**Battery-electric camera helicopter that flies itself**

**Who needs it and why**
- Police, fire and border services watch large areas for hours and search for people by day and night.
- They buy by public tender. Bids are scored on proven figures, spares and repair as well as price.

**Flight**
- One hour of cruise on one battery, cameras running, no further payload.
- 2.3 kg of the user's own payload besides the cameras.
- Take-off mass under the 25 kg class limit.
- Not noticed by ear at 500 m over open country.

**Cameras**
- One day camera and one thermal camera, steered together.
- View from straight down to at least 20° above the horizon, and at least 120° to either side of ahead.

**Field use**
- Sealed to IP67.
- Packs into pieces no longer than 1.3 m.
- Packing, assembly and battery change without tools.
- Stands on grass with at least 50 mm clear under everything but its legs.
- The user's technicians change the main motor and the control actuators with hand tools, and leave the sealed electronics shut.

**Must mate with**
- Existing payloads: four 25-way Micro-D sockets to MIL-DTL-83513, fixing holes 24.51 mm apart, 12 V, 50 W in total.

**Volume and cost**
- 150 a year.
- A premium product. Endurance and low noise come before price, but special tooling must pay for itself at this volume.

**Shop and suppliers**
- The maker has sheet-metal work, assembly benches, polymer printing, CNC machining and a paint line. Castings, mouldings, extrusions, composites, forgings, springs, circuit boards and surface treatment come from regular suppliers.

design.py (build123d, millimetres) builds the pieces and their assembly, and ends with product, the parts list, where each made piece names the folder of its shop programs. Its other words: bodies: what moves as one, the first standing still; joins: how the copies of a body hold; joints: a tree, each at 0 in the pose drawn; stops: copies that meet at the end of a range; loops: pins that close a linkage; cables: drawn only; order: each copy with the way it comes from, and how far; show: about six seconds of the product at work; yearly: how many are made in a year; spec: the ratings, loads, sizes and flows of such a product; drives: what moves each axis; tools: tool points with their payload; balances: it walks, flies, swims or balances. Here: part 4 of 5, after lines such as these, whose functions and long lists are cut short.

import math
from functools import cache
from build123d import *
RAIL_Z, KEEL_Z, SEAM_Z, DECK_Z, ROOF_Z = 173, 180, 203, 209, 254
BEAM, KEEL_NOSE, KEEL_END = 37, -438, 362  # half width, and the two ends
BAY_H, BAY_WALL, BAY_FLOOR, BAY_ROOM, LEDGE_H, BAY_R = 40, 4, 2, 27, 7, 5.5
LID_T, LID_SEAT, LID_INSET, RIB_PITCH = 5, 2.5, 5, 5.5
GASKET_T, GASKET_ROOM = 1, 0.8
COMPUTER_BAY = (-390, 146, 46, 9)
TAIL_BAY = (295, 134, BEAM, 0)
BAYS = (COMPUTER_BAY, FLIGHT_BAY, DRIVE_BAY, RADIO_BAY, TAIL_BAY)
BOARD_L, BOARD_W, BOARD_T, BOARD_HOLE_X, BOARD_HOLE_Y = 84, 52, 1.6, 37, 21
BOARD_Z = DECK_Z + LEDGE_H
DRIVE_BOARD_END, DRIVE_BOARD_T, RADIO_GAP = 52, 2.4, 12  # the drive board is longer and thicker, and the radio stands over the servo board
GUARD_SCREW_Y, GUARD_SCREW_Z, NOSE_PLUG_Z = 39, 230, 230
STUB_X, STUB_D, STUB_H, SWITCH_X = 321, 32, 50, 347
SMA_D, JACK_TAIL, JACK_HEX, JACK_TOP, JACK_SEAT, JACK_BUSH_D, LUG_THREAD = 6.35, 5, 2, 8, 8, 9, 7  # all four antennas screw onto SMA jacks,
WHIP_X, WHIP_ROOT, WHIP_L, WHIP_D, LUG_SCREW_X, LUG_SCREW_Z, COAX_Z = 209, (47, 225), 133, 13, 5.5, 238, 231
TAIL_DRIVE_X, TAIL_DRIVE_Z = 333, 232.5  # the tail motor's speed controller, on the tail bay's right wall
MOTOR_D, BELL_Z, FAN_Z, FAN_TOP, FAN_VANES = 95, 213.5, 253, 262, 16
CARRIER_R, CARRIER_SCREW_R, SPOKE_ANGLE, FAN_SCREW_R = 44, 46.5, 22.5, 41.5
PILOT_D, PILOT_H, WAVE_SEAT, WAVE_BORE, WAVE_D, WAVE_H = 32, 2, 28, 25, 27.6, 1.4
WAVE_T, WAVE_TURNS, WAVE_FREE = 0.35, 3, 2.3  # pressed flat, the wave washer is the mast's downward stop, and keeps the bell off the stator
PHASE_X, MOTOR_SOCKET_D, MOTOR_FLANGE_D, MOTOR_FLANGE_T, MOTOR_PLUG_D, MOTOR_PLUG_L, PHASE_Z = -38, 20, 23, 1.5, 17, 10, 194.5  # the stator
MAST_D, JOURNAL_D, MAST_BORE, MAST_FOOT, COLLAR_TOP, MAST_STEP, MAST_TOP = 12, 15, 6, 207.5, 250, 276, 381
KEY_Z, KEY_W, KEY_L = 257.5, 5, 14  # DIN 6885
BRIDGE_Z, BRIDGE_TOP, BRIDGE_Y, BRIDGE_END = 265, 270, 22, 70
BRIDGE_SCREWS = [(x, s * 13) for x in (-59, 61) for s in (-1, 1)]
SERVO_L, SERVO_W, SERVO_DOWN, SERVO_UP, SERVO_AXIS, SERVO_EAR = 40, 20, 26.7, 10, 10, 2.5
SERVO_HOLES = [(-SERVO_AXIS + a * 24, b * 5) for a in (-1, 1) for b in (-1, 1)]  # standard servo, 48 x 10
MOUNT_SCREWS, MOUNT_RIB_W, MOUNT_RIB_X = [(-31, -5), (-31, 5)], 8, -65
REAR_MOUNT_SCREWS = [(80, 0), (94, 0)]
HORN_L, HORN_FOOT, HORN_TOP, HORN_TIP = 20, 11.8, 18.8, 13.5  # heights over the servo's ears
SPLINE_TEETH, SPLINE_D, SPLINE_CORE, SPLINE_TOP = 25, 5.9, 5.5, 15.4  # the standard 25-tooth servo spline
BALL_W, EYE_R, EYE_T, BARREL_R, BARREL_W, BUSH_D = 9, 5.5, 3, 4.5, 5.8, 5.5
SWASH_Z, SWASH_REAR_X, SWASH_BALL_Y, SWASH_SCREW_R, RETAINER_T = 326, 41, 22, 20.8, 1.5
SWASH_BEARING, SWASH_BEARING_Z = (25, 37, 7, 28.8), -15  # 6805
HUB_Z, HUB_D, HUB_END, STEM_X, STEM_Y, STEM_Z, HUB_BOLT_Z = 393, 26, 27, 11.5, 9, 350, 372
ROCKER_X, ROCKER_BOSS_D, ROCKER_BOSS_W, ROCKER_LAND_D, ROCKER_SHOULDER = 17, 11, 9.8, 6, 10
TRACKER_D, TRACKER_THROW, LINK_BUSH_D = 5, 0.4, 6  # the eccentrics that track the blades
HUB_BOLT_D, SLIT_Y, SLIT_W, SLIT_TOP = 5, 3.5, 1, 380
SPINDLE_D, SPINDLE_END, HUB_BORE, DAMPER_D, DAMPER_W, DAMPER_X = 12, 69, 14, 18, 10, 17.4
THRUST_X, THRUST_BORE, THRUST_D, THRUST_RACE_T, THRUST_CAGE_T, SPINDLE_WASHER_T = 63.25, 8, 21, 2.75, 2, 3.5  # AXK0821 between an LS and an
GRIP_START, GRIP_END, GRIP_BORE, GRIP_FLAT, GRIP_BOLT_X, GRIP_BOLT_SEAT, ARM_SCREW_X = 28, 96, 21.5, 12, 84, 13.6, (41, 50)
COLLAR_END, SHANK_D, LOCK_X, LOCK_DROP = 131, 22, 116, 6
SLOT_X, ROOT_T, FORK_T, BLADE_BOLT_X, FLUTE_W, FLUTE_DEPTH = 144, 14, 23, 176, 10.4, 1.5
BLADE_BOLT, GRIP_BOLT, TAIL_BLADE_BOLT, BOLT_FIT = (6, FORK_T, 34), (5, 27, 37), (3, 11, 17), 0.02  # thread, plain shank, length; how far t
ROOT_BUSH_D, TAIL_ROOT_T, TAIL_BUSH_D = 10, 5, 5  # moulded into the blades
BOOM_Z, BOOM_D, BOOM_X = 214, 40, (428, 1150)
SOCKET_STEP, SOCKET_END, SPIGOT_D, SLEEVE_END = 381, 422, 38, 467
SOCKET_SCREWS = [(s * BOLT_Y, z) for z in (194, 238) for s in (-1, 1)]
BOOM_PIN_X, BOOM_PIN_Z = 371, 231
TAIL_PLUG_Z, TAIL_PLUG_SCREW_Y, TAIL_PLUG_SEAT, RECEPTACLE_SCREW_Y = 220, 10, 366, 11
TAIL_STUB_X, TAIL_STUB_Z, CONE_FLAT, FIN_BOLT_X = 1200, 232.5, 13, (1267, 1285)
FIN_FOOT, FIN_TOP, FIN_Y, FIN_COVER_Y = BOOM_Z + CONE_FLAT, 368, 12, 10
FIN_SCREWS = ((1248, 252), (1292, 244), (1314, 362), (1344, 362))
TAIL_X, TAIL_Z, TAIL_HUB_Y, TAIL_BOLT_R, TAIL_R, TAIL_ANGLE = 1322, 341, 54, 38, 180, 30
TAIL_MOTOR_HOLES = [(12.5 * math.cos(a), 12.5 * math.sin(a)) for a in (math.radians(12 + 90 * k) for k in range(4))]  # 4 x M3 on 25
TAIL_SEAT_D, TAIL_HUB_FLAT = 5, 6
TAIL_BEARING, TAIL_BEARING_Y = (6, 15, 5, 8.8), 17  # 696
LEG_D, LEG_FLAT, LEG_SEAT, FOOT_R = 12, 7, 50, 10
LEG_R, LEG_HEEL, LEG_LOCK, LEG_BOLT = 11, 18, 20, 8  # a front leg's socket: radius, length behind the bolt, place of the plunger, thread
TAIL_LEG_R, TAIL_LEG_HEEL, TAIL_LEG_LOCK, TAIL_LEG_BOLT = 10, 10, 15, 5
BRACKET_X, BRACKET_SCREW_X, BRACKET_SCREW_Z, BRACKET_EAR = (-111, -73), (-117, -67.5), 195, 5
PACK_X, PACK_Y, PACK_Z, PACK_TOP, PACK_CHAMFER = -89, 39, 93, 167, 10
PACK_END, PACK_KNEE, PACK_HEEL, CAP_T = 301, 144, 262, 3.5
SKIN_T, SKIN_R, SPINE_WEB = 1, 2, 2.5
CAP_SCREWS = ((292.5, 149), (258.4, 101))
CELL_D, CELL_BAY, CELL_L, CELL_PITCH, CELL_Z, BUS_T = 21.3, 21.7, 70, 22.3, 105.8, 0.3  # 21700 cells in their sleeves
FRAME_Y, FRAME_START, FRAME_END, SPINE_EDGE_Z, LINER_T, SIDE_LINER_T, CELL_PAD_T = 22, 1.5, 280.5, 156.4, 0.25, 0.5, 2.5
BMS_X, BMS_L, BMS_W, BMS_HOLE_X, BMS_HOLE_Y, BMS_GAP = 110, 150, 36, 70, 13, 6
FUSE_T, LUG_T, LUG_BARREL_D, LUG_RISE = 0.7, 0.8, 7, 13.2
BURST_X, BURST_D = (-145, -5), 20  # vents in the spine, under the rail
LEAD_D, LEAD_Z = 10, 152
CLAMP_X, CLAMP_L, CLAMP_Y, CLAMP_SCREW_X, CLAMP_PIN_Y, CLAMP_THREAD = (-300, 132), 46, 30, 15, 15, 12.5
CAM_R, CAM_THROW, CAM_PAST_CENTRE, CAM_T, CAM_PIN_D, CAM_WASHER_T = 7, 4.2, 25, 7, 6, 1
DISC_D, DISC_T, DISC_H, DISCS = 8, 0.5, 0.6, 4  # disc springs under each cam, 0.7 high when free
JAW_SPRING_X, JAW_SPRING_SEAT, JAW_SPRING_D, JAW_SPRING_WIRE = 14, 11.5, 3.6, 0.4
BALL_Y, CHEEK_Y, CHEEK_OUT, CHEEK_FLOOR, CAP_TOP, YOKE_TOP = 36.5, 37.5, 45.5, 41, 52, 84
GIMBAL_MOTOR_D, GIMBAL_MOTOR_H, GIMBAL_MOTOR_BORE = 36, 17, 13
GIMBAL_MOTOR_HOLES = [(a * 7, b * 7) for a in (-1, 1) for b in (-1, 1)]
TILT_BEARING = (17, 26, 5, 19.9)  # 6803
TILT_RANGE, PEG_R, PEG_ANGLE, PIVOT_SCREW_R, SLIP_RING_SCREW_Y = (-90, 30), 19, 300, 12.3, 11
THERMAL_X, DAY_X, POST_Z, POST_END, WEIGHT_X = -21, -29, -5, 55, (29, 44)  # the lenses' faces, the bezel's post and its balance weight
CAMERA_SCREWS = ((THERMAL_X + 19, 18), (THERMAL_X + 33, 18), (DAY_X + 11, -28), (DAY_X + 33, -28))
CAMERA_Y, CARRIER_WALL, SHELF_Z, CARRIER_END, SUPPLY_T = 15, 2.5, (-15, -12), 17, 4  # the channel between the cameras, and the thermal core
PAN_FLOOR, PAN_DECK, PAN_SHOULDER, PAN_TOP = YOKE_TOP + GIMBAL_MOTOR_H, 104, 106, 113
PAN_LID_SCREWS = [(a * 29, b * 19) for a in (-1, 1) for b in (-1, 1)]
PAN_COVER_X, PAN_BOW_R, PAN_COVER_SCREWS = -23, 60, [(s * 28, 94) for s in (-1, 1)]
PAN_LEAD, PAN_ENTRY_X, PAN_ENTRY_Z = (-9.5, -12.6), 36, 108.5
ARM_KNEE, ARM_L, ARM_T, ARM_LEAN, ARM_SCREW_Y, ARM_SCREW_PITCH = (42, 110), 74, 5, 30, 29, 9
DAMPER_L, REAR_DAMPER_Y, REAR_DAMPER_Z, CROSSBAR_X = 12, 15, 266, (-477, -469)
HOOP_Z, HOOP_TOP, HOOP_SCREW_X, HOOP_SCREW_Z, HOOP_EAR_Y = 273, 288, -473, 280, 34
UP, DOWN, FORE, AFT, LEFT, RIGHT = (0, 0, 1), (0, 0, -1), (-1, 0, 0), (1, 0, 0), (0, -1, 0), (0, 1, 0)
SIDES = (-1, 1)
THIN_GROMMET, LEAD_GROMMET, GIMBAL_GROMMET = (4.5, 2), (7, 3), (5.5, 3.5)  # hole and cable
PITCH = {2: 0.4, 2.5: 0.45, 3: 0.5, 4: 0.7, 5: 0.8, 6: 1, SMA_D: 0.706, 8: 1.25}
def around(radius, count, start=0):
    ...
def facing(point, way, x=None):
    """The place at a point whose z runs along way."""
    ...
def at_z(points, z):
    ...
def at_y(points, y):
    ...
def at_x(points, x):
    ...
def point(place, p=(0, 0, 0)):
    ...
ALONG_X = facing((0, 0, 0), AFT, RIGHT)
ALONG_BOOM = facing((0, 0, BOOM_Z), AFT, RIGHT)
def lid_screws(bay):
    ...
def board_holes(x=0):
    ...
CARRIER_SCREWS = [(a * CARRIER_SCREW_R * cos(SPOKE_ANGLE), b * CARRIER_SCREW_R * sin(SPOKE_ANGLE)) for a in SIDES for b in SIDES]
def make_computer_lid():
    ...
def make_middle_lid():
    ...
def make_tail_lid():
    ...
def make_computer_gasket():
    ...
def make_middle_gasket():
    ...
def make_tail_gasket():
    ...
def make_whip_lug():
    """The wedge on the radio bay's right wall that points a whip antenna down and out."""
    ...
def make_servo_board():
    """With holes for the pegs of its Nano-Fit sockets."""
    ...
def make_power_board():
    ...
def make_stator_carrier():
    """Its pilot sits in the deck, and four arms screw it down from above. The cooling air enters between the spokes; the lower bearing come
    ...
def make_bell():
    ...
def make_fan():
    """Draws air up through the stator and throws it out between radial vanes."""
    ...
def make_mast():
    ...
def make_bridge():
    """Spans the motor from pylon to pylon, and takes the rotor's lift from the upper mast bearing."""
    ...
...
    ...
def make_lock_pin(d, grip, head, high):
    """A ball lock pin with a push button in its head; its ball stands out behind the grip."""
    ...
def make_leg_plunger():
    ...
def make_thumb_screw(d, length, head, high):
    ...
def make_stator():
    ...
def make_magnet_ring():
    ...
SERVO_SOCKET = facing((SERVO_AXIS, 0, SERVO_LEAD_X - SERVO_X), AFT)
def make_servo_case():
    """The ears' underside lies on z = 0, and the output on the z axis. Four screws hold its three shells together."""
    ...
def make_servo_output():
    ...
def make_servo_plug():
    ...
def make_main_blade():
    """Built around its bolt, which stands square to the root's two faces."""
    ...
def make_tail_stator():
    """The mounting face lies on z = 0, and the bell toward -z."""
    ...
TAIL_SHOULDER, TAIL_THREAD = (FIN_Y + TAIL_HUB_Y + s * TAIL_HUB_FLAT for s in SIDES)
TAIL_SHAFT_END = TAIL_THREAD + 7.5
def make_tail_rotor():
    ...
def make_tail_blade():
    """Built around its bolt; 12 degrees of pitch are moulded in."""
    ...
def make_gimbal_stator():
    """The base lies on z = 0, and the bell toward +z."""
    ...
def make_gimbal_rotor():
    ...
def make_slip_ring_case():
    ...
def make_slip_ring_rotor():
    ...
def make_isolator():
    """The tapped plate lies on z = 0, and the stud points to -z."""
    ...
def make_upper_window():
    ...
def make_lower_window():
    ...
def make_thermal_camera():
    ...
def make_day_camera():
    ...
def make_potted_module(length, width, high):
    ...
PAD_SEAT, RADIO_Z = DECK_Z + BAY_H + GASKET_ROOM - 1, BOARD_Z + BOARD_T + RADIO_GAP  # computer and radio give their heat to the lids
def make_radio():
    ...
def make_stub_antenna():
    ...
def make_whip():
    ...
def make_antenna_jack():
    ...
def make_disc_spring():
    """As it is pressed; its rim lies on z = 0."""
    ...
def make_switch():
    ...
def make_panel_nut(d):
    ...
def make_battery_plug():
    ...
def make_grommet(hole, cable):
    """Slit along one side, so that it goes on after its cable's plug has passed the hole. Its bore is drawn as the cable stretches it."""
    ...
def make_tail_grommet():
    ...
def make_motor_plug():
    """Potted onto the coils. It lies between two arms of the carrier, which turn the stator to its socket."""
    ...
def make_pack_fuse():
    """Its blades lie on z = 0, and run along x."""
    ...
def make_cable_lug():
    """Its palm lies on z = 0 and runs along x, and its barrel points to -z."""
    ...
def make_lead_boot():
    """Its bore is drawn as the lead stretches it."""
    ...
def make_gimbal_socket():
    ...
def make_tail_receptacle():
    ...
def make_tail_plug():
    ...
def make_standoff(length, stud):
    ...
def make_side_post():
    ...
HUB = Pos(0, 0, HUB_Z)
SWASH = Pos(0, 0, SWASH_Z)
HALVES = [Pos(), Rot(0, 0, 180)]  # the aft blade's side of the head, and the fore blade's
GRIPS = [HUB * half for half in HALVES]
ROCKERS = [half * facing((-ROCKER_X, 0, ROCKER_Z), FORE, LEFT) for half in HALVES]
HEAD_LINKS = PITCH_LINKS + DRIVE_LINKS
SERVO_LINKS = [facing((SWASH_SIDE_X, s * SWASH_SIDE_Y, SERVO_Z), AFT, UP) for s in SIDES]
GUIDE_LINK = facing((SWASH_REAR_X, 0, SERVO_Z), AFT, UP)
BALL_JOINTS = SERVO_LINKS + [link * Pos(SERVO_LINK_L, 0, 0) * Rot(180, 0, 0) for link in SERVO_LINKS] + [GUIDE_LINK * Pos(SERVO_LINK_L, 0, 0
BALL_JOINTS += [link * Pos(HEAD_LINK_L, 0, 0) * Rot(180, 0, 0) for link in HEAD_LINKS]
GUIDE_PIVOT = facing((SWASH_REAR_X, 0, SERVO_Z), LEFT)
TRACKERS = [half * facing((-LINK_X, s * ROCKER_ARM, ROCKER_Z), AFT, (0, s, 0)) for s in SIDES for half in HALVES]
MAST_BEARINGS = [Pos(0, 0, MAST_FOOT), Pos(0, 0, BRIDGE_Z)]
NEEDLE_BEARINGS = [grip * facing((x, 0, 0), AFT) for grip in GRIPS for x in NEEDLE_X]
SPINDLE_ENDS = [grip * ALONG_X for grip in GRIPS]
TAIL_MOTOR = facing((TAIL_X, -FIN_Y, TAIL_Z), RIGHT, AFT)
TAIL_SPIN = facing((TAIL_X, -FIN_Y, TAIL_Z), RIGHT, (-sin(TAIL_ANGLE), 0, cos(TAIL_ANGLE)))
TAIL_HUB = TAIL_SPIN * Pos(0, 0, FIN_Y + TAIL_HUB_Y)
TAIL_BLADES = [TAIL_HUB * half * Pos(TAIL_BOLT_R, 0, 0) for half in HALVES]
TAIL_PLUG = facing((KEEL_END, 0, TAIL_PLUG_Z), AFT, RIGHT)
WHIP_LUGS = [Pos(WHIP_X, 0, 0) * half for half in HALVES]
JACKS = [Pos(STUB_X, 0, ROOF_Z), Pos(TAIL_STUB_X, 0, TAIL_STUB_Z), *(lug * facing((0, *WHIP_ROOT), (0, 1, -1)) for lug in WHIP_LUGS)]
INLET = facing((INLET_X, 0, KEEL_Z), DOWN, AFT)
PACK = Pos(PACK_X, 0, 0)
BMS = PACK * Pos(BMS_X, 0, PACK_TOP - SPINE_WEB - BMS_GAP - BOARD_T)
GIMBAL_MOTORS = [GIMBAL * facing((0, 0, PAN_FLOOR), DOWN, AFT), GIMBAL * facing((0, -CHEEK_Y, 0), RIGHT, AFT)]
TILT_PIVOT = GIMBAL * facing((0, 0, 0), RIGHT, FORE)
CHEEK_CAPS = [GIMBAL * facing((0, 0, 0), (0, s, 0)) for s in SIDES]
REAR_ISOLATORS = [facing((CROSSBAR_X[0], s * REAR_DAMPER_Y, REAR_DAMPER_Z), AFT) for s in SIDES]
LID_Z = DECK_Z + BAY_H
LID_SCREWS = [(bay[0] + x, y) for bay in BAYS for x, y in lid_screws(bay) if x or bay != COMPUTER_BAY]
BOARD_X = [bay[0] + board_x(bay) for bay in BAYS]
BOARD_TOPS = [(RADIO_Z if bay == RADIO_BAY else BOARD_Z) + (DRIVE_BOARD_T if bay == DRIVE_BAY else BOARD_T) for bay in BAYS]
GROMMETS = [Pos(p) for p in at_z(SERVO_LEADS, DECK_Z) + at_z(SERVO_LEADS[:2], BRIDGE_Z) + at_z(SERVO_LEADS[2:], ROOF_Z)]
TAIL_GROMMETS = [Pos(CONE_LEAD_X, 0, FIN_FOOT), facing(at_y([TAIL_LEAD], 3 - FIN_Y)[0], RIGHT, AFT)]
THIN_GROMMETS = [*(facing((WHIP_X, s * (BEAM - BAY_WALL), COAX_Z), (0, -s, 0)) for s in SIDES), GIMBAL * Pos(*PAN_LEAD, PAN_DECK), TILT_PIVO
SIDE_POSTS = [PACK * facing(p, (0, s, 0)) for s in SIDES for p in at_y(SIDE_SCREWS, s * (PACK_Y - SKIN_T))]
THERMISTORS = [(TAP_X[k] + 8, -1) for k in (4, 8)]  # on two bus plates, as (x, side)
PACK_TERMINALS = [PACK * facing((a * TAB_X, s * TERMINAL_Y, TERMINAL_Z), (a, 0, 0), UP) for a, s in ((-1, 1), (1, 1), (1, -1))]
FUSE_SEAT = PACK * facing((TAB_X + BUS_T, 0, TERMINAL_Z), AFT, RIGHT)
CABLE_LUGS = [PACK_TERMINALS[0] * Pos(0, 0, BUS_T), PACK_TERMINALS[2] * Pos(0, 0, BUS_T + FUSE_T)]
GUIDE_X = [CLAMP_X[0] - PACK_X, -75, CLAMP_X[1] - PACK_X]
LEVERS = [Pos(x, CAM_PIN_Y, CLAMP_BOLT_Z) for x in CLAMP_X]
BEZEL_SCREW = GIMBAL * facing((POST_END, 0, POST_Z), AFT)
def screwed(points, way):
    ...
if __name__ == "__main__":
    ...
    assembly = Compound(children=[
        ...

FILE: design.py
        Pos(BOARD_X[3], 0, BOARD_Z) * make_servo_board(),  # Servo board-1
        *[Pos(u, v, BOARD_Z + BOARD_T) * make_standoff(RADIO_GAP, 5) for u, v in board_holes(BOARD_X[3])],  # Radio standoff
        Pos(BOARD_X[3], 0, RADIO_Z) * make_radio(),  # Radio-1
        Pos(BOARD_X[4], 0, BOARD_Z) * make_power_board(),  # Power board-1
        *[Pos(u, v, z) * make_button_screw(2.5, 5) for x, z in zip(BOARD_X, BOARD_TOPS) for u, v in board_holes(x)],  # Board screw
        facing((TAIL_DRIVE_X, BEAM - BAY_WALL, TAIL_DRIVE_Z), LEFT, AFT) * make_potted_module(24, 32, 14),  # Tail speed controller-1
        facing((TAIL_BAY[0] - 32, 0, LID_Z + GASKET_ROOM), DOWN, AFT) * make_potted_module(46, 40, 9),  # Satellite receiver-1
        Pos(COMPUTER_BAY[0], 0, LID_Z) * make_computer_gasket(),  # Computer gasket-1
        *[Pos(bay[0], 0, LID_Z) * make_middle_gasket() for bay in BAYS[1:4]],  # Middle gasket
        Pos(TAIL_BAY[0], 0, LID_Z) * make_tail_gasket(),  # Tail gasket-1
        Pos(COMPUTER_BAY[0], 0, LID_Z) * make_computer_lid(),  # Computer lid-1
        *[Pos(bay[0], 0, LID_Z) * make_middle_lid() for bay in BAYS[1:4]],  # Middle lid
        Pos(TAIL_BAY[0], 0, LID_Z) * make_tail_lid(),  # Tail lid-1
        *[Pos(x, y, LID_Z + LID_SEAT) * make_button_screw(2.5, 8) for x, y in LID_SCREWS],  # Lid screw
        Pos(SWITCH_X, 0, ROOF_Z) * make_switch(),  # Arming switch-1
        Pos(SWITCH_X, 0, LID_Z + GASKET_ROOM - 2) * Rot(0, 0, 30) * make_panel_nut(12),  # Switch nut-1
        *[p * make_antenna_jack() for p in JACKS],  # Antenna jack
        *[p * make_stub_antenna() for p in JACKS[:2]],  # Satellite antenna
        *[p * make_whip_lug() for p in WHIP_LUGS],  # Whip lug
        *[p * facing((s * LUG_SCREW_X, BEAM + 6, LUG_SCREW_Z), RIGHT) * make_button_screw(2.5, 10) for p in WHIP_LUGS for s in SIDES],  # Lug screw
        *[p * make_whip() for p in JACKS[2:]],  # Whip antenna

        Pos() * make_stator_carrier(),  # Stator carrier-1
        *[Pos(x, y, DECK_Z + 3) * make_flat_screw(3, 6) for x, y in CARRIER_SCREWS],  # Carrier screw
        Pos(0, 0, MAST_FOOT - WAVE_H) * make_wave_washer(),  # Wave washer-1
        Pos() * make_stator(),  # Main stator-1
        Pos(PHASE_X, 0, DECK_Z) * make_motor_plug(),  # Motor plug-1
        Pos() * make_magnet_ring(),  # Main magnet ring-1
        Pos() * make_bell(),  # Motor bell-1
        Pos() * make_fan(),  # Motor fan-1
        *[Pos(x, y, FAN_Z + 4) * make_button_screw(2.5, 8) for x, y in around(FAN_SCREW_R, 4)],  # Fan screw
        Pos() * make_mast(),  # Mast-1
        Pos(JOURNAL_D / 2 - 3, 0, KEY_Z) * make_key(),  # Mast key-1
        *[p * make_mast_bearing_inner() for p in MAST_BEARINGS],  # Mast bearing inner
        *[p * make_mast_bearing_outer() for p in MAST_BEARINGS],  # Mast bearing outer
        Pos() * make_bridge(),  # Bridge-1
        *[Pos(x, y, BRIDGE_TOP) * make_button_screw(4, 12) for x, y in BRIDGE_SCREWS],  # Bridge screw

        *[p * make_grommet(*LEAD_GROMMET) for p in GROMMETS],  # Grommet
        *[p * make_grommet(*THIN_GROMMET) for p in THIN_GROMMETS],  # Thin grommet
        Pos() * make_servo_mount(),  # Servo mount-1
        Pos() * make_rear_servo_mount(),  # Rear servo mount-1
        *[Pos(p) * make_button_screw(3, 8) for p in at_z(MOUNT_SCREWS, BRIDGE_TOP + 4) + at_z(REAR_MOUNT_SCREWS, ROOF_Z + 4)],  # Mount screw
        *[p * make_servo_case() for p in SERVO_PLACES],  # Servo case
        *[p * make_servo_output() for p in HORN_PLACES],  # Servo output
        *[p * SERVO_SOCKET * make_servo_plug() for p in SERVO_PLACES],  # Servo plug
        *[p * (Pos(u, v, SERVO_EAR) if p is SERVO_PLACES[2] else Pos(u, v, 0) * Rot(180, 0, 0)) * make_button_screw(3, 8) for p in SERVO_PLACES for u, v in SERVO_HOLES],  # Servo screw
        *[p * make_horn() for p in HORN_PLACES],  # Servo horn
        *[p * Pos(0, 0, HORN_TOP) * make_button_screw(3, 8) for p in HORN_PLACES],  # Horn screw
        *[p * make_servo_link() for p in SERVO_LINKS],  # Servo link
        GUIDE_LINK * make_guide_link(),  # Guide link-1
        *[p * make_joint_ring(6.2, 8, EYE_T) for p in BALL_JOINTS],  # Link bearing ring
        *[p * make_joint_ball(3, 6.2, 4.2, BALL_W) for p in BALL_JOINTS],  # Link bearing ball
        *[p * Pos(0, 0, BALL_W / 2) * make_button_screw(3, 14) for p in BALL_JOINTS],  # Ball screw
        GUIDE_PIVOT * make_ring(4, BUSH_D + 0.04, -BARREL_W / 2, BARREL_W / 2),  # Pivot bush-1
        GUIDE_PIVOT * Pos(0, 0, -3) * make_shoulder_screw(4, 6),  # Pivot screw-1
        SWASH * make_fixed_ring(),  # Fixed ring-1
        SWASH * make_turning_ring(),  # Turning ring-1
        SWASH * Pos(0, 0, SWASH_BEARING_Z) * make_inner_ring(SWASH_BEARING),  # Swash bearing inner-1
        SWASH * Pos(0, 0, SWASH_BEARING_Z) * make_outer_ring(SWASH_BEARING),  # Swash bearing outer-1
        SWASH * Pos(0, 0, SWASH_BEARING_Z) * make_swash_retainer(),  # Swash retainer-1
        *[SWASH * p * make_button_screw(2.5, 8) for p in screwed(at_z(around(SWASH_SCREW_R, 3), SWASH_BEARING_Z - RETAINER_T), DOWN)],  # Swash screw
        SWASH * Pos(0, 0, SWASH_BEARING_Z - 1.25) * make_circlip(),  # Swash circlip-1
        SWASH * make_joint_ring(18, 22, 7),  # Swash ball seat-1
        SWASH * make_joint_ball(MAST_D + 0.02, 18, 0, 10),  # Swash ball-1

        HUB * make_hub(),  # Hub-1
        facing((0, STEM_Y, HUB_BOLT_Z), LEFT) * make_shoulder_screw(HUB_BOLT_D, 2 * STEM_Y),  # Hub bolt-1
        facing((0, STEM_Y, HUB_BOLT_Z), RIGHT) * make_ring(5.3, 10, 0, 1),  # Hub washer-1
        facing((0, STEM_Y + 1, HUB_BOLT_Z), RIGHT) * make_lock_nut(4),  # Hub nut-1
        *[facing((0, s * (HUB_D / 2 - 1.5), HUB_Z), (0, s, 0)) * make_button_screw(4, 5) for s in SIDES],  # Grease plug
        HUB * make_spindle(),  # Spindle-1
        *[p * make_ring(SPINDLE_D - 0.05, DAMPER_D + 0.05, DAMPER_X, DAMPER_X + DAMPER_W) for p in SPINDLE_ENDS],  # Damper
        *[p * Pos(0, 0, DAMPER_X + DAMPER_W) * make_ring(SPINDLE_D + 0.05, DAMPER_D, 0, 0.5) for p in SPINDLE_ENDS],  # Damper shim

        *[p * make_grip() for p in GRIPS],  # Grip
        *[p * make_needle_bearing_cup() for p in NEEDLE_BEARINGS],  # Needle bearing cup
        *[p * make_needle_bearing_needles() for p in NEEDLE_BEARINGS],  # Needle bearing cage
        *[p * make_ring(THRUST_BORE + 0.1, THRUST_D, THRUST_X, THRUST_X + THRUST_RACE_T) for p in SPINDLE_ENDS],  # Thrust housing race
        *[p * Pos(0, 0, THRUST_X + THRUST_RACE_T) * make_ring(THRUST_BORE + 0.05, THRUST_D, 0, THRUST_CAGE_T) for p in SPINDLE_ENDS],  # Thrust cage
        *[p * make_ring(THRUST_BORE + 0.05, THRUST_D, THRUST_X + THRUST_RACE_T + THRUST_CAGE_T, SPINDLE_END) for p in SPINDLE_ENDS],  # Thrust shaft race
        *[p * Pos(0, 0, SPINDLE_END) * make_spindle_washer() for p in SPINDLE_ENDS],  # Spindle washer
        *[p * Pos(0, 0, SPINDLE_END + SPINDLE_WASHER_T) * make_cap_screw(6, 16) for p in SPINDLE_ENDS],  # Spindle screw
        *[p * make_pitch_arm() for p in GRIPS],  # Pitch arm
        *[p * facing((x, -GRIP_FLAT - 7, 0), LEFT) * make_flat_screw(3, 12) for p in GRIPS for x in ARM_SCREW_X],  # Pitch arm screw
        *[p * make_rocker() for p in ROCKERS],  # Rocker
        *[p * make_ring(4, BUSH_D + 0.04, -ROCKER_BOSS_W / 2, ROCKER_BOSS_W / 2) for p in ROCKERS],  # Rocker bush
        *[p * Pos(0, 0, -ROCKER_SHOULDER / 2) * make_shoulder_screw(4, ROCKER_SHOULDER) for p in ROCKERS],  # Rocker screw
        *[p * make_head_link() for p in HEAD_LINKS],  # Head link
        *[p * make_ring(TRACKER_D, LINK_BUSH_D + 0.04, -BARREL_W / 2, BARREL_W / 2) for p in HEAD_LINKS],  # Link bush
        *[p * make_tracking_sleeve() for p in TRACKERS],  # Tracking sleeve
        *[p * Pos(TRACKER_THROW, 0, TRACKER_TOP) * make_button_screw(3, 12) for p in TRACKERS],  # Tracking screw
        *[p * make_blade_socket() for p in GRIPS],  # Blade socket
        *[p * Pos(GRIP_BOLT_X, 0, GRIP_BOLT_SEAT) * make_fitted_bolt(*GRIP_BOLT) for p in GRIPS],  # Grip bolt
        *[p * facing((GRIP_BOLT_X, 0, -GRIP_BOLT_SEAT), DOWN) * make_ring(5.3, 10, 0, 1) for p in GRIPS],  # Grip washer
        *[p * facing((GRIP_BOLT_X, 0, -GRIP_BOLT_SEAT - 1), DOWN) * make_lock_nut(5) for p in GRIPS],  # Grip nut
        *[p * make_blade_fork() for p in GRIPS],  # Blade fork
        *[p * facing((LOCK_X, -14, -LOCK_DROP), LEFT, AFT) * make_lock_pin(6, 30.5, 8.5, 7) for p in GRIPS],  # Blade lock pin
        *[p * Pos(BLADE_BOLT_X, 0, 0) * make_main_blade() for p in GRIPS],  # Main blade
        *[p * Pos(BLADE_BOLT_X, 0, -ROOT_T / 2) * make_ring(BLADE_BOLT[0] + BOLT_FIT, ROOT_BUSH_D, 0, ROOT_T) for p in GRIPS],  # Root bush
        *[p * Pos(BLADE_BOLT_X, 0, FORK_T / 2) * make_fitted_bolt(*BLADE_BOLT) for p in GRIPS],  # Blade bolt
        *[p * facing((BLADE_BOLT_X, 0, -FORK_T / 2), DOWN) * make_ring(6.4, 12, 0, 1.6) for p in GRIPS],  # Blade washer
        *[p * facing((BLADE_BOLT_X, 0, -FORK_T / 2 - 1.6), DOWN) * make_lock_nut(6) for p in GRIPS],  # Blade nut

        Pos() * make_boom_socket(),  # Boom socket-1
        *[p * make_cap_screw(4, 25) for p in screwed(at_x(SOCKET_SCREWS, SOCKET_STEP), AFT)],  # Boom socket screw
        TAIL_PLUG * make_tail_receptacle(),  # Tail receptacle-1
        *[TAIL_PLUG * Pos(s * RECEPTACLE_SCREW_Y, 0, 0) * make_flat_screw(3, 8) for s in SIDES],  # Receptacle screw
        TAIL_PLUG * make_tail_plug(),  # Tail plug-1
        *[facing((TAIL_PLUG_SEAT - 2, s * TAIL_PLUG_SCREW_Y, TAIL_PLUG_Z), FORE) * make_button_screw(2.5, 6) for s in SIDES],  # Tail plug screw
        facing((BOOM_PIN_X, -BEAM, BOOM_PIN_Z), LEFT, UP) * make_lock_pin(5, 2 * BEAM, 12, 5),  # Boom lock pin-1
        Pos() * make_boom_sleeve(),  # Boom sleeve-1
        Location(Plane((BOOM_PIN_X, SPIGOT_D / 2 - 3, BOOM_Z), RIGHT, AFT)) * make_key(),  # Boom key-1
        ALONG_BOOM * make_ring(BOOM_D - 2, BOOM_D, *BOOM_X, 0.2, 0.2),  # Boom-1
        Pos() * make_tail_cone(),  # Tail cone-1
        Pos(TAIL_STUB_X, 0, TAIL_STUB_Z) * make_antenna_insert(),  # Antenna insert-1
        *[Pos(x, 0, BOOM_Z) * make_fin_post() for x in FIN_BOLT_X],  # Fin post
        *[p * make_tail_grommet() for p in TAIL_GROMMETS],  # Tail grommet
        Pos() * make_fin(),  # Fin-1
        *[facing((x, 0, BOOM_Z - CONE_FLAT - 4), DOWN) * make_button_screw(4, 40) for x in FIN_BOLT_X],  # Fin bolt
        Pos() * make_fin_cover(),  # Fin cover-1
        *[p * make_button_screw(2.5, 8) for p in screwed(at_y(FIN_SCREWS, FIN_Y), RIGHT)],  # Fin cover screw
        TAIL_MOTOR * make_tail_stator(),  # Tail stator-1
        TAIL_SPIN * make_tail_rotor(),  # Tail rotor-1
        *[facing((TAIL_X + u, 3 - FIN_Y, TAIL_Z + v), RIGHT) * make_button_screw(3, 8) for u, v in TAIL_MOTOR_HOLES],  # Tail motor screw
        facing((TAIL_X, TAIL_BEARING_Y, TAIL_Z), RIGHT) * make_inner_ring(TAIL_BEARING),  # Tail bearing inner-1
        facing((TAIL_X, TAIL_BEARING_Y, TAIL_Z), RIGHT) * make_outer_ring(TAIL_BEARING),  # Tail bearing outer-1
        TAIL_HUB * make_tail_hub(),  # Tail hub-1
        TAIL_HUB * facing((0, TAIL_SEAT_D / 2 + 4.5, 0), RIGHT) * make_set_screw(),  # Tail set screw-1
        TAIL_HUB * Pos(0, 0, TAIL_HUB_FLAT) * make_lock_nut(5),  # Tail hub nut-1
        *[p * make_tail_blade() for p in TAIL_BLADES],  # Tail blade
        *[p * Pos(0, 0, -TAIL_ROOT_T / 2) * make_ring(TAIL_BLADE_BOLT[0] + BOLT_FIT, TAIL_BUSH_D, 0, TAIL_ROOT_T) for p in TAIL_BLADES],  # Tail root bush
        *[p * Pos(0, 0, 5.5) * make_fitted_bolt(*TAIL_BLADE_BOLT) for p in TAIL_BLADES],  # Tail blade bolt
        *[p * facing((0, 0, -5.5), DOWN) * make_ring(3.2, 7, 0, 0.5) for p in TAIL_BLADES],  # Tail blade washer
        *[p * facing((0, 0, -6), DOWN) * make_lock_nut(3) for p in TAIL_BLADES],  # Tail blade nut

        Pos() * make_left_leg_bracket(),  # Left leg bracket-1
        Pos() * make_right_leg_bracket(),  # Right leg bracket-1
        *[facing((x, s * (BEAM + BRACKET_EAR), BRACKET_SCREW_Z), (0, s, 0)) * make_button_screw(5, 12) for s in SIDES for x in BRACKET_SCREW_X],  # Leg bracket screw
        Pos() * make_tail_leg_bracket(),  # Tail leg bracket-1
        *[p * make_leg_socket() for p in LEG_PLACES[:2]],  # Leg socket
        LEG_PLACES[2] * make_tail_leg_socket(),  # Tail leg socket-1
        *[p * Pos(0, 0, LEG_FLAT) * make_thumb_screw(LEG_BOLT, 25, 20, 5) for p in LEG_PLACES[:2]],  # Leg bolt
        LEG_PLACES[2] * Pos(0, 0, LEG_FLAT) * make_thumb_screw(TAIL_LEG_BOLT, 20, 14, 4),  # Tail leg bolt-1
        *[p * Pos(x, 0, LEG_FLAT) * make_leg_plunger() for p, x in zip(LEG_PLACES, (LEG_LOCK, LEG_LOCK, TAIL_LEG_LOCK))],  # Leg plunger
        *[p * ALONG_X * make_ring(LEG_D - 3, LEG_D, LEG_SEAT, LEG_LENGTHS[0]) for p in LEG_PLACES[:2]],  # Front leg
        LEG_PLACES[2] * ALONG_X * make_ring(LEG_D - 3, LEG_D, LEG_SEAT, LEG_LENGTHS[2]),  # Tail leg-1
        *[p * facing((length, 0, 0), FORE) * make_foot() for p, length in zip(LEG_PLACES, LEG_LENGTHS)],  # Foot

        PACK * make_battery_skin(),  # Battery skin-1
        PACK * make_battery_spine(),  # Battery spine-1
        *[PACK * facing(p, way) * make_button_screw(3, 6) for p, way in SKIN_SCREWS],  # Skin screw
        PACK * HALVES[1] * make_front_cap(),  # Front cap-1
        PACK * make_rear_cap(),  # Rear cap-1
        *[PACK * facing((a * x, s * PACK_Y, z), (0, s, 0)) * make_tapping_screw(2.2, 6.5) for s in SIDES for a in SIDES for x, z in CAP_SCREWS],  # Cap screw
        *[PACK * Pos(0, s * FRAME_Y, 0) * half * make_cell_frame() for s in SIDES for half in HALVES],  # Cell frame
        *[p * make_side_post() for p in SIDE_POSTS],  # Side post
        *[p * Pos(0, 0, SKIN_T) * make_button_screw(2.5, 5) for p in SIDE_POSTS],  # Side screw
        PACK * Pos(0, 0, CELL_TOP) * make_potted_module(540, 2 * FRAME_Y - 2, LINER_T),  # Cell liner-1
        PACK * Pos(0, 0, PACK_Z + SKIN_T) * make_potted_module(510, 2 * BUS_Y, LINER_T),  # Floor liner-1
        *[PACK * Pos(0, s * 33, SPINE_EDGE_Z - LINER_T) * make_potted_module(570, 8, LINER_T) for s in SIDES],  # Edge liner
        PACK * Pos(0, 0, PACK_TOP - SPINE_WEB) * make_spine_liner(),  # Spine liner-1
        *[PACK * Pos(x, 0, PACK_TOP) * make_ring(0, BURST_D + 10, 0, 0.4) for x in BURST_X],  # Burst vent
        *[PACK * Pos(x, 0, LANE_FLOOR) * make_wire_guide() for x in GUIDE_X],  # Wire guide
        *[PACK * facing((x, s * (BUS_Y + BUS_T + SIDE_LINER_T), CELLS[2][1]), (0, s, 0), AFT) * make_potted_module(12, 5, 0.5) for x, s in THERMISTORS],  # Cell thermistor
        *[PACK * facing((x, 0, z), (0, k // 6 % 2 * 2 - 1, 0)) * make_ring(0, CELL_D, -BUS_Y, BUS_Y) for k, (x, z) in enumerate(CELLS)],  # Cell
        *[PACK * Pos(2 * CELL_PITCH * k, BUS_Y if k % 2 else -BUS_Y - BUS_T, 0) * make_bus_plate() for k in range(10)],  # Bus plate
        PACK * Pos(0, -BUS_Y - BUS_T, 0) * make_rear_bus_plate(),  # Rear bus plate-1
        PACK * make_minus_plate(),  # Minus plate-1
        PACK * make_plus_plate(),  # Plus plate-1
        *[PACK * half * make_terminal_block() for half in HALVES],  # Terminal block
        *[p * Rot(180, 0, 0) * make_terminal_bolt() for p in PACK_TERMINALS],  # Terminal bolt
        PACK_TERMINALS[2] * make_ring(5.1, 10, 0, BUS_T),  # Terminal shim-1
        FUSE_SEAT * make_pack_fuse(),  # Pack fuse-1
        *[p * make_cable_lug() for p in CABLE_LUGS],  # Cable lug
        *[p * Pos(0, 0, BUS_T + t) * make_lock_nut(5) for p, t in zip(PACK_TERMINALS, (LUG_T, FUSE_T, FUSE_T + LUG_T))],  # Terminal nut
        *[PACK * half * Pos(0, BUS_Y + BUS_T, 0) * make_side_liner() for half in HALVES],  # Side liner
        *[PACK * half * Pos(0, BUS_Y + BUS_T + SIDE_LINER_T, 0) * make_cell_pad() for half in HALVES],  # Cell pad
        BMS * make_battery_board(),  # Battery board-1
        *[BMS * facing((u, v, BOARD_T + BMS_GAP), DOWN) * make_standoff(BMS_GAP, 2.5) for u, v in BMS_HOLES],  # Standoff
        *[BMS * p * make_low_head_screw() for p in screwed(at_z(BMS_HOLES, 0), DOWN)],  # Battery board screw
        PACK * facing((PACK_END, 0, LEAD_Z), AFT) * make_lead_boot(),  # Lead boot-1
        INLET * make_battery_plug(),  # Battery plug-1
        *[Pos(x, 0, 0) * make_clamp() for x in CLAMP_X],  # Battery clamp
        *[facing((x + u, v, PACK_TOP - SPINE_WEB), DOWN) * make_button_screw(3, 8) for x in CLAMP_X for u, v in CLAMP_SCREWS],  # Clamp screw
        *[Pos(x, -CLAMP_PIN_Y, PACK_TOP) * make_ring(0, 8, 0, 9) for x in CLAMP_X],  # Clamp pin
        *[Pos(x, 0, 0) * make_clamp_jaw() for x in CLAMP_X],  # Clamp jaw
        *[facing((x + a * JAW_SPRING_X, JAW_SPRING_SEAT, JAW_SPRING_Z), RIGHT) * make_jaw_spring() for x in CLAMP_X for a in SIDES],  # Jaw spring
        *[facing((x, CLAMP_Y + DISC_H * (k + k % 2), CLAMP_BOLT_Z), LEFT if k % 2 else RIGHT) * make_disc_spring() for x in CLAMP_X for k in range(DISCS)],  # Disc spring
        *[facing((x, CAM_WASHER_Y, CLAMP_BOLT_Z), RIGHT) * make_ring(3.2, 9, 0, CAM_WASHER_T) for x in CLAMP_X],  # Clamp washer
        *[p * make_clamp_lever() for p in LEVERS],  # Clamp lever
        *[p * make_lever_pin() for p in LEVERS],  # Lever pin
        *[p * facing((0, CAM_PIN_D / 2 - 0.1, 0), RIGHT) * make_ring(0, 3, -35, 0) for p in LEVERS],  # Clamp stud

        facing((BAY_NOSE, 0, NOSE_PLUG_Z), FORE) * make_gimbal_socket(),  # Gimbal socket-1
        facing((BAY_NOSE + BAY_WALL, 0, NOSE_PLUG_Z), AFT) * make_panel_nut(8),  # Gimbal socket nut-1
        Pos() * make_cradle(),  # Gimbal cradle-1
        *[facing((BAY_NOSE - 10, s * GUARD_SCREW_Y, GUARD_SCREW_Z), FORE) * make_button_screw(3, 16) for s in SIDES],  # Cradle screw
        Pos() * make_guard_hoop(),  # Guard hoop-1
        *[facing((HOOP_SCREW_X, s * (HOOP_EAR_Y + 5), HOOP_SCREW_Z), (0, s, 0)) * make_tapping_screw(2.9, 13) for s in SIDES],  # Hoop screw
        *[Pos(COMPUTER_BAY[0] + x, y, ROOF_Z + 4) * make_button_screw(2.5, 14) for x, y in lid_screws(COMPUTER_BAY) if not x],  # Hoop foot screw
        *[p * make_isolator() for p in ARM_PLACES + REAR_ISOLATORS],  # Isolator
        *[p * Pos(0, 0, ARM_T) * make_ring(3.2, 7, 0, 0.5) for p in ARM_PLACES],  # Arm washer
        *[p * Pos(0, 0, ARM_T + 0.5) * make_button_screw(3, 10) for p in ARM_PLACES],  # Arm isolator screw
        *[p * Pos(0, 0, 8) * make_button_screw(3, 12) for p in REAR_ISOLATORS],  # Rear isolator screw
        *[p * make_ring(3, 4, -5, 0) for p in [a * Pos(0, 0, -DAMPER_L) for a in ARM_PLACES + REAR_ISOLATORS] + [GIMBAL * Pos(x, y, PAN_SHOULDER) for x, y in ARM_SCREWS] + [CHEEK_CAPS[0] * Pos(0, 0, CHEEK_OUT), BEZEL_SCREW]],  # Insert
        *[p * make_gimbal_arm() for p in ARM_PLACES],  # Gimbal arm
        *[GIMBAL * Pos(x, y, ARM_KNEE[1]) * make_button_screw(3, 8) for x, y in ARM_SCREWS],  # Arm screw
        GIMBAL * make_pan_housing(),  # Pan housing-1
        GIMBAL * make_pan_cover(),  # Pan cover-1
        *[GIMBAL * p * make_tapping_screw(2.2, 6.5) for p in screwed(at_x(PAN_COVER_SCREWS, PAN_COVER_X - 2), FORE)],  # Pan cover screw
        GIMBAL * facing((PAN_ENTRY_X, 0, PAN_ENTRY_Z), AFT) * make_grommet(*GIMBAL_GROMMET),  # Gimbal grommet-1
        GIMBAL * make_pan_lid(),  # Pan lid-1
        *[GIMBAL * Pos(x, y, PAN_TOP + 3) * make_tapping_screw(2.2, 9.5) for x, y in PAN_LID_SCREWS],  # Pan lid screw
        GIMBAL * Pos(-23, 0, PAN_DECK) * make_potted_module(14, 26, 8),  # Gimbal controller-1
        *[p * make_gimbal_stator() for p in GIMBAL_MOTORS],  # Gimbal stator
        *[p * make_gimbal_rotor() for p in GIMBAL_MOTORS],  # Gimbal rotor
        *[p * facing((u, v, -t), DOWN) * make_button_screw(2.5, 8) for p, t in zip(GIMBAL_MOTORS, (PAN_DECK - PAN_FLOOR, CHEEK_FLOOR - CHEEK_Y)) for u, v in GIMBAL_MOTOR_HOLES],  # Gimbal stator screw
        *[GIMBAL_MOTORS[0] * Pos(u, v, GIMBAL_MOTOR_H + 5) * make_button_screw(2.5, 8) for u, v in GIMBAL_MOTOR_HOLES],  # Yoke screw
        *[GIMBAL_MOTORS[1] * Pos(u, v, GIMBAL_MOTOR_H + 2.5) * make_button_screw(2.5, 6) for u, v in GIMBAL_MOTOR_HOLES],  # Camera ball screw
        GIMBAL * make_slip_ring_case(),  # Slip ring case-1
        GIMBAL * make_slip_ring_rotor(),  # Slip ring rotor-1
        *[GIMBAL * Pos(0, s * SLIP_RING_SCREW_Y, PAN_DECK + 1.5) * make_tapping_screw(2.2, 4.5) for s in SIDES],  # Slip ring screw
        GIMBAL * make_yoke(),  # Yoke-1
        *[p * make_cheek_cap() for p in CHEEK_CAPS],  # Cheek cap
        *[p * Pos(0, 0, CAP_TOP) * make_flat_screw(3, 12) for p in CHEEK_CAPS],  # Cheek cap screw
        TILT_PIVOT * make_tilt_pivot(),  # Tilt pivot-1
        *[GIMBAL * p * make_ring(3, 4, -3, 0) for p in screwed(at_y([*PIVOT_SCREWS, PEG], CHEEK_FLOOR), RIGHT)],  # Short insert
        *[GIMBAL * p * make_button_screw(3, 5) for p in screwed(at_y(PIVOT_SCREWS, PIVOT_FLANGE), RIGHT)],  # Tilt pivot screw
        GIMBAL * facing(at_y([PEG], CHEEK_FLOOR)[0], RIGHT) * make_button_screw(3, 8),  # Stop peg-1
        TILT_PIVOT * Pos(0, 0, BALL_Y - 5) * make_inner_ring(TILT_BEARING),  # Tilt bearing inner-1
        TILT_PIVOT * Pos(0, 0, BALL_Y - 5) * make_outer_ring(TILT_BEARING),  # Tilt bearing outer-1
        GIMBAL * make_camera_ball(),  # Camera ball-1
        GIMBAL * make_bezel(),  # Bezel-1
        GIMBAL * Pos(BEZEL_BACK, 0, 0) * make_bezel_gasket(),  # Bezel gasket-1
        BEZEL_SCREW * Pos(0, 0, 3) * make_button_screw(3, 8),  # Bezel screw-1
        GIMBAL * facing((0, 0, POST_Z), AFT) * make_balance_weight(),  # Balance weight-1
        GIMBAL * make_upper_window(),  # Upper window-1
        GIMBAL * make_lower_window(),  # Lower window-1
        GIMBAL * make_thermal_camera(),  # Thermal camera-1
        GIMBAL * facing((THERMAL_X + 43, 0, 18), AFT) * make_potted_module(22, 26, SUPPLY_T),  # Camera supply-1
        GIMBAL * make_day_camera(),  # Day camera-1
        *[GIMBAL * p * make_cap_screw(2, 6) for p in screwed(at_y(CAMERA_SCREWS, CAMERA_Y + CARRIER_WALL), RIGHT)],  # Camera screw
    ])


def n(piece, *numbers):
    return [f"{piece}-{k}" for k in numbers or (1,)]


def each(piece, last, first=1):
    return n(piece, *range(first, last + 1))


def made(material, finish, *names):
    return {name: {"folder": name.lower().replace(" ", "_"), "material": material, "finish": finish} for name in names}


def standard(what, *names, finish="blackened steel"):
    return {name: {"bought": what, "finish": finish} for name in names}


def unit(what, material, **parts):
    """A bought unit; each part is (finish, grams, threads...)."""
    return {name.replace("_", " "): {"bought": what, "material": material, "finish": finish, "grams": grams, **({"threads": list(threads)} if threads else {})}
            for name, (finish, grams, *threads) in parts.items()}


def thread(male, d, start, end, pitch=None):
    return {"male": male, "d": d, "pitch": pitch or PITCH[d], "from": start, "to": end}

def tapped(d, points, way, depth):
    return [thread(False, d, p, tuple(Vector(p) + Vector(way) * depth)) for p in points]


def fitted_bolt(name, grams, d, shank, length):
    return unit(f"close-tolerance bolt M{d} x {length}, ground shank {shank}, low socket head, 10.9", "alloy steel 10.9", **{name: ("zinc steel", grams, thread(True, d, (0, 0, -shank), (0, 0, -length)))})


GREY, BLACK, CARBON, ANODISED = "#565b69 paint", "#1d1d1f paint", "#232427 plastic", "black anodised"
AL, HARD_AL = "aluminium 6061-T6", "aluminium 7075-T6"
PIECES = {
    **made(AL, GREY, "Keel", "Deck", "Computer bay", "Middle bay", "Radio bay", "Tail bay", "Front pylon", "Rear pylon", "Whip lug"),
    **made(AL, "#34363c paint", "Computer lid", "Middle lid", "Tail lid", "Boom socket", "Boom sleeve", "Fin", "Fin cover", "Tail leg bracket", "Bay cover"),
    **made(AL, ANODISED, "Stator carrier", "Motor bell", "Bridge", "Servo mount", "Rear servo mount", "Left leg bracket", "Right leg bracket", "Tail leg socket", "Gimbal arm", "Tilt pivot", "Fin post"),
    **made("aluminium 6063-T6", ANODISED, "Rail", "Battery clamp", "Clamp jaw"),
    **made("aluminium 6063-T6", GREY, "Battery spine"),
    **made("aluminium 5052-H32", GREY, "Battery skin"),
    **made(HARD_AL, ANODISED, "Servo horn", "Servo link", "Guide link", "Fixed ring", "Turning ring", "Hub", "Grip", "Pitch arm", "Rocker", "Head link", "Blade socket", "Blade fork", "Tail hub", "Leg socket"),
    **made(HARD_AL, "orange anodised", "Clamp lever"),
    **made("alloy steel 42CrMo4", "nickel", "Mast"),
    **made("case-hardening steel 16MnCr5", "steel", "Spindle"),
    **made("alloy steel 42CrMo4", "blackened steel", "Spindle washer"),
    **made("stainless steel 303", "stainless steel", "Tracking sleeve", "Lever pin"),
    **made("stainless steel 304", "stainless steel", "Swash retainer", "Jaw spring"),
    **made("brass C360", "brass", "Balance weight", "Antenna insert"),
    **made("PA12", "#3f424b plastic", "Gimbal cradle", "Guard hoop", "Pan housing", "Pan cover", "Pan lid", "Yoke", "Cheek cap", "Camera ball", "Bezel"),
    **made("PA12", GREY, "Front cap", "Rear cap"),
    **made("PA12", "#34363c paint", "Tail cone"),
    **made("PA12", "black plastic", "Motor fan", "Wire guide"),
    **made("silicone", "black rubber", "Computer gasket", "Middle gasket", "Tail gasket", "Port gasket", "Keel gasket"),
    **made("rubber EPDM", "black rubber", "Foot"),
        **made("PA6 V0", "black plastic", "Cell frame"),
    **made("PC V0", "black plastic", "Side liner", "Spine liner", "Terminal block"),
    **made("foam", "black rubber", "Cell pad", "Bezel gasket"),
    **made("copper", "copper", "Bus plate", "Rear bus plate", "Minus plate", "Plus plate"),  # laser-welded to the cells
    **made("FR4", "green", "Flight board", "Drive board", "Servo board", "Power board", "Battery board"),
    **standard("ISO7380 M2.5x5", "Board screw", "Side screw"),
    **standard("ISO7380 M2.5x5", "Bay cover screw", finish="stainless steel"),
    **standard("ISO7380 M2.5x6", "Tail plug screw", "Camera ball screw"),
    **standard("ISO7380 M2.5x8", "Lid screw", "Inlet screw", "Fan screw", "Fin cover screw", "Gimbal stator screw", "Yoke screw", "Swash screw"),
    **standard("ISO7380 M2.5x10", "Lug screw"),
    **standard("ISO7380 M2.5x14", "Hoop foot screw"),
    **standard("ISO7380 M3x5", "Tilt pivot screw"),
    **standard("ISO7380 M3x6", "Skin screw"),
    **standard("ISO7380 M3x8", "Mount screw", "Servo screw", "Horn screw", "Tail motor screw", "Clamp screw", "Arm screw", "Stop peg", "Bezel screw"),
    **standard("ISO7380 M3x10", "Arm isolator screw"),
    **standard("ISO7380 M3x12", "Rear isolator screw", "Tracking screw"),
    **standard("ISO7380 M3x14", "Ball screw"),
    **standard("ISO7380 M3x16", "Cradle screw"),
    **standard("ISO7380 M4x5", "Grease plug"),
    **standard("ISO7380 M4x12", "Bridge screw"),
    **standard("ISO7380 M4x40", "Fin bolt"),
    **standard("ISO7380 M5x12", "Leg bracket screw"),
    **standard("ISO4762 M2x6", "Payload socket screw", "Camera screw", finish="stainless steel"),
    **standard("ISO4762 M3x25", "Keel screw"),
    **standard("ISO4762 M4x25", "Boom socket screw"),
    **standard("ISO4762 M6x16", "Spindle screw"),  # class 12.9
    **standard("ISO10642 M3x6", "Carrier screw"),
    **standard("ISO10642 M3x8", "Receptacle screw"),
    **standard("ISO10642 M3x12", "Cheek cap screw", "Pitch arm screw"),
    **standard("ISO10642 M4x8", "Rail screw"),
    **standard("ISO4017 M5x10", "Terminal bolt", finish="stainless steel"),
    **standard("ISO4026 M4x5", "Tail set screw"),
    **standard("TAPPING 2.2x4.5", "Slip ring screw"),
    **standard("TAPPING 2.2x6.5", "Cap screw", "Pan cover screw"),
    **standard("TAPPING 2.2x9.5", "Pan lid screw"),
    **standard("TAPPING 2.9x13", "Hoop screw"),
    **standard("ISO10511 M3", "Tail blade nut", finish="stainless steel"),
    **standard("ISO10511 M4", "Hub nut", finish="stainless steel"),
    **standard("ISO7040 M5", "Grip nut", "Tail hub nut", "Terminal nut", finish="stainless steel"),
    **standard("ISO7040 M6", "Blade nut", finish="stainless steel"),
    **standard("ISO7089 M3", "Tail blade washer", "Arm washer", finish="stainless steel"),
    **standard("ISO7089 M5", "Hub washer", "Grip washer", finish="stainless steel"),
    **standard("ISO7089 M6", "Blade washer", finish="stainless steel"),
    **standard("ROD M3x35", "Clamp stud", finish="stainless steel"),
    **standard("INSERT M3x3", "Short insert", finish="brass"),
    **standard("INSERT M3x5", "Insert", finish="brass"),
    **standard("ISO2338 8x9", "Clamp pin", finish="stainless steel"),
    **standard("ISO2338 3x8", "Dowel", finish="stainless steel"),
    # all ball bearings have two rubber seals
    **standard("BEARING 6902", "Mast bearing inner", "Mast bearing outer", finish="stainless steel"),
    **standard("BEARING 6805", "Swash bearing inner", "Swash bearing outer", finish="stainless steel"),
    **standard("BEARING 6803", "Tilt bearing inner", "Tilt bearing outer", finish="stainless steel"),
    **standard("BEARING 696", "Tail bearing inner", "Tail bearing outer", finish="stainless steel"),
    **unit("drawn cup needle bearing HK1210, 12 x 16 x 10", "bearing steel", Needle_bearing_cup=("steel", 2.5), Needle_bearing_cage=("steel", 2.1)),
    **unit("axial needle cage AXK0821, 8 x 21 x 2, with washers LS0821 and AS0821", "bearing steel", Thrust_housing_race=("steel", 6.3), Thrust_cage=("steel", 2), Thrust_shaft_race=("steel", 2.3)),
    **unit("spherical plain bearing 3 x 8, wide ball 9, PTFE lined", "stainless steel", Link_bearing_ring=("brass", 0.5), Link_bearing_ball=("steel", 0.7)),
    **unit("spherical plain bearing GE12, 12 x 22 x 10, PTFE lined seat and bore", "stainless steel", Swash_ball_seat=("steel", 7), Swash_ball=("chrome", 9)),
    **unit("polymer plain bush 4 x 5.5 x 5.8", "acetal", Pivot_bush=("#d8d2bd plastic", 0.1)),
    **unit("polymer plain bush 5 x 6 x 5.8", "acetal", Link_bush=("#d8d2bd plastic", 0.1)),
    **unit("shoulder screw 4 x 6, M3 x 5, 12.9", "alloy steel 12.9", Pivot_screw=("blackened steel", 1.6, thread(True, 3, (0, 0, 0), (0, 0, -5)))),
    **unit("shoulder screw 4 x 10, M3 x 5, 12.9", "alloy steel 12.9", Rocker_screw=("blackened steel", 2, thread(True, 3, (0, 0, 0), (0, 0, -5)))),
    **unit("bronze-backed plain bush with PTFE lining 4 x 5.5 x 10, cut to 9.8", "bronze", Rocker_bush=("brass", 1)),
    **unit("shoulder screw 5 x 18, M4 x 8, 12.9", "alloy steel 12.9", Hub_bolt=("blackened steel", 5.3, thread(True, 4, (0, 0, 0), (0, 0, -8)))),
    **fitted_bolt("Blade_bolt", 9, *BLADE_BOLT), **fitted_bolt("Grip_bolt", 6.5, *GRIP_BOLT), **fitted_bolt("Tail_blade_bolt", 1.2, *TAIL_BLADE_BOLT),
    **unit("polyurethane damper bush 12 x 18 x 10, 90 Shore A", "TPU", Damper=("black rubber", 1.7)),
    **unit("shim ring DIN 988 12 x 18 x 0.5", "steel", Damper_shim=("steel", 0.5)),
    **unit("disc spring 8 x 3.2 x 0.5, free height 0.7, 355 N at 0.15", "stainless spring steel", Disc_spring=("stainless steel", 0.17)),
    **unit("thick washer DIN 7349 M3, 3.2 x 9 x 1, 300 HV", "stainless steel", Clamp_washer=("stainless steel", 0.4)),
    **unit(f"nested wave spring washer for the outer ring of bearing 6902, {WAVE_D} x {WAVE_BORE}, {WAVE_TURNS} turns of {WAVE_T}, free height {WAVE_FREE}, 40 N at {WAVE_H}", "stainless spring steel", Wave_washer=("steel", 0.9)),
    **unit("shaft circlip DIN 471 25 x 1.2", "spring steel", Swash_circlip=("blackened steel", 1.9)),
    **unit("parallel key DIN6885 A 5 x 5 x 14", "steel C45", Mast_key=("steel", 2.5), Boom_key=("steel", 2.5)),
    **unit("hexagon standoff M2.5 x 6, male and female", "brass", Standoff=("brass", 0.7, thread(True, 2.5, (0, 0, 0), (0, 0, -2.5)), *tapped(2.5, [(0, 0, BMS_GAP)], DOWN, 4.5))),
    **unit("hexagon standoff M2.5 x 12, male and female", "brass", Radio_standoff=("brass", 1.7, thread(True, 2.5, (0, 0, 0), (0, 0, -5)), *tapped(2.5, [(0, 0, RADIO_GAP)], DOWN, 4.5))),
    **unit("round standoff M2.5, 4.5 x 15", "PA6", Side_post=("white plastic", 0.2, *tapped(2.5, [(0, 0, 0)], DOWN, 6))),
    **unit("ball lock pin 6 x 30, button head, 16 kN double shear", "stainless steel", Blade_lock_pin=("stainless steel", 10)),
    **unit("ball lock pin 5 x 74, button head, 10 kN double shear", "stainless steel", Boom_lock_pin=("#e39a2b paint", 14)),
    **unit("index plunger M6, hardened pin 4, travel 4", "stainless steel", Leg_plunger=("#e39a2b paint", 5, thread(True, 6, (0, 0, 0), (0, 0, -2 * LEG_FLAT)))),
    **unit("knurled thumb screw M8 x 25, head 20, with locking patch", "alloy steel 10.9", Leg_bolt=("blackened steel", 20, thread(True, 8, (0, 0, 0), (0, 0, -25)))),
    **unit("knurled thumb screw M5 x 20, head 14, with locking patch", "alloy steel 10.9", Tail_leg_bolt=("blackened steel", 7, thread(True, 5, (0, 0, 0), (0, 0, -20)))),
    **unit("rubber buffer mount 15 x 12 M3, stud and tapped hole", "rubber NR on steel plates", Isolator=("black rubber", 6, thread(True, 3, (0, 0, -DAMPER_L), (0, 0, -DAMPER_L - 5)), *tapped(3, [(0, 0, 0)], DOWN, 5.5))),
    **unit("carbon fibre tube 40 x 38, cut to 722", "carbon fibre", Boom=("#262932 plastic", 137)),
    **unit("carbon fibre tube 12 x 9, cut to 224", "carbon fibre", Front_leg=(CARBON, 17)),
    **unit("carbon fibre tube 12 x 9, cut to 143", "carbon fibre", Tail_leg=(CARBON, 11)),
    **unit("carbon main rotor blade 973 x 79, root 14 with a steel bush for bolt 6, balanced at 27 % of the chord, in matched pairs, 1500 rpm", "carbon fibre", Main_blade=(CARBON, 344), Root_bush=("steel", 5.5)),
    **unit("carbon tail rotor blade 148 x 35, fixed pitch, with a steel bush for bolt 3", "carbon fibre", Tail_blade=(CARBON, 11.5), Tail_root_bush=("steel", 0.5)),
    **unit("frameless brushless outrunner motor 82 x 33, potted, 43 V, 36 KV, 14 N m, 20 N m peak, Hall sensors and thermistor, with its plug", "laminated steel, copper and magnets",
           Main_stator=("copper", 870), Motor_plug=("black plastic", 9), Main_magnet_ring=("nickel", 315)),
    **unit("sealed brushless outrunner motor 3525, 43 V, 220 KV, 0.4 N m, shaft 6 with an M5 end, 14 AWG leads with bullet plugs", "steel, copper and aluminium", Tail_stator=(BLACK, 125, *tapped(3, at_z([(u, -v) for u, v in TAIL_MOTOR_HOLES], 0), DOWN, 6)),
           Tail_rotor=("#8c8f96 paint", 95, thread(True, 5, (0, 0, TAIL_THREAD - 1.5), (0, 0, TAIL_SHAFT_END)))),
    **unit("sealed brushless servo 40 x 20, 8.4 V 6 A, 4 N m, metal gears, spline 25T, with socket", "aluminium and steel",
           Servo_case=(BLACK, 76, thread(False, 5, point(SERVO_SOCKET), point(SERVO_SOCKET, (0, 0, -4)), 0.5)), Servo_output=("steel", 3, *tapped(3, [(0, 0, SPLINE_TOP - 0.1)], DOWN, 6.9))),
    **unit("sealed screw-locked servo plug M5, 6 A", "nickel-plated brass", Servo_plug=("nickel", 1, thread(True, 5, (0, 0, 0), (0, 0, -3), 0.5))),
    **unit("sealed hollow-shaft brushless gimbal motor 36 x 17, 12 V, 0.1 N m, with encoder", "steel, copper and aluminium", Gimbal_stator=(BLACK, 34, *tapped(2.5, at_z(GIMBAL_MOTOR_HOLES, 0), UP, 6)),
           Gimbal_rotor=(BLACK, 26, *tapped(2.5, at_z(GIMBAL_MOTOR_HOLES, GIMBAL_MOTOR_H), DOWN, 4))),
    **unit("sealed capsule slip ring 12.5 with flange, 18 ways, 2 A", "plastic with gold contacts", Slip_ring_case=("black plastic", 5), Slip_ring_rotor=("black plastic", 2)),
    **unit("two-axis gimbal controller module, 12 V", "potted board", Gimbal_controller=("black plastic", 5)),
    **unit("thermal camera core 640 x 512, 5 V 1.5 W", "aluminium", Thermal_camera=(BLACK, 75, *tapped(2, at_y(CAMERA_SCREWS[:2], 15), LEFT, 4.5))),
    **unit("plug-on supply board for a thermal core, 12 V to 5 V 1 A, with video output and 12 V looped through", "potted board", Camera_supply=("black plastic", 3)),
    **unit("zoom camera block 720p, 10 x, 12 V 3 W", "aluminium", Day_camera=(BLACK, 70, *tapped(2, at_y(CAMERA_SCREWS[2:], 15), LEFT, 4.5))),
    **unit("coated germanium window, 2 mm, cut to outline", "glass", Upper_window=("#e8d98a paint", 20)),
    **unit("coated optical glass window, 2 mm, cut to outline", "glass", Lower_window=("#8fc6ee paint", 6)),
    **unit("AI computer module 32 TOPS with carrier and heat spreader, 12 V 20 W", "aluminium and boards", Mission_computer=("aluminium", 220)),
    **unit("mesh radio module, S band, two MMCX ports, 12 V 8 W", "aluminium and boards", Radio=("aluminium", 110)),
    **unit("satellite receiver module, two MMCX ports, 5 V 1 W", "potted board", Satellite_receiver=("black plastic", 25)),
    **unit("potted brushless speed controller, 60 V 20 A", "potted board", Tail_speed_controller=("black plastic", 25)),
    **unit("self-adhesive silicone thermal pad 60 x 44 x 1.2", "silicone", Thermal_pad=("#8fa3b8 plastic", 8)),
    **unit("self-adhesive silicone thermal gap filler 58 x 48 x 5.5", "silicone", Gap_filler=("#8fa3b8 plastic", 35)),
    **unit("sealed screw-in SMA jack, 1/4-36 at both ends, on an RG178 pigtail with an MMCX end", "gold-plated brass",
           Antenna_jack=("brass", 3, thread(True, SMA_D, (0, 0, 0), (0, 0, -JACK_TAIL)), thread(True, SMA_D, (0, 0, JACK_HEX), (0, 0, JACK_TOP)))),
    **unit("helical satellite antenna 32 x 50, SMA plug and O-ring in its base", "ASA", Satellite_antenna=("#2e2f33 plastic", 28, thread(False, SMA_D, (0, 0, JACK_HEX + 0.3), (0, 0, JACK_TOP)))),
    **unit("whip antenna, S band, sealed SMA plug", "TPU", Whip_antenna=("#2e2f33 plastic", 24, thread(False, SMA_D, (0, 0, JACK_HEX), (0, 0, JACK_TOP)))),
    **unit("sealed latching push switch M12 with lamp and nut, 36 V 2 A", "stainless steel", Arming_switch=("stainless steel", 8, thread(True, 12, (0, 0, 0), (0, 0, -14), 0.75)), Switch_nut=("stainless steel", 1, thread(False, 12, (0, 0, 0), (0, 0, 2), 0.75))),
    **unit("potted Micro-D socket MIL-DTL-83513, 25 ways, 3 A", "aluminium with gold contacts", Payload_socket=("#c9a45a paint", 4)),
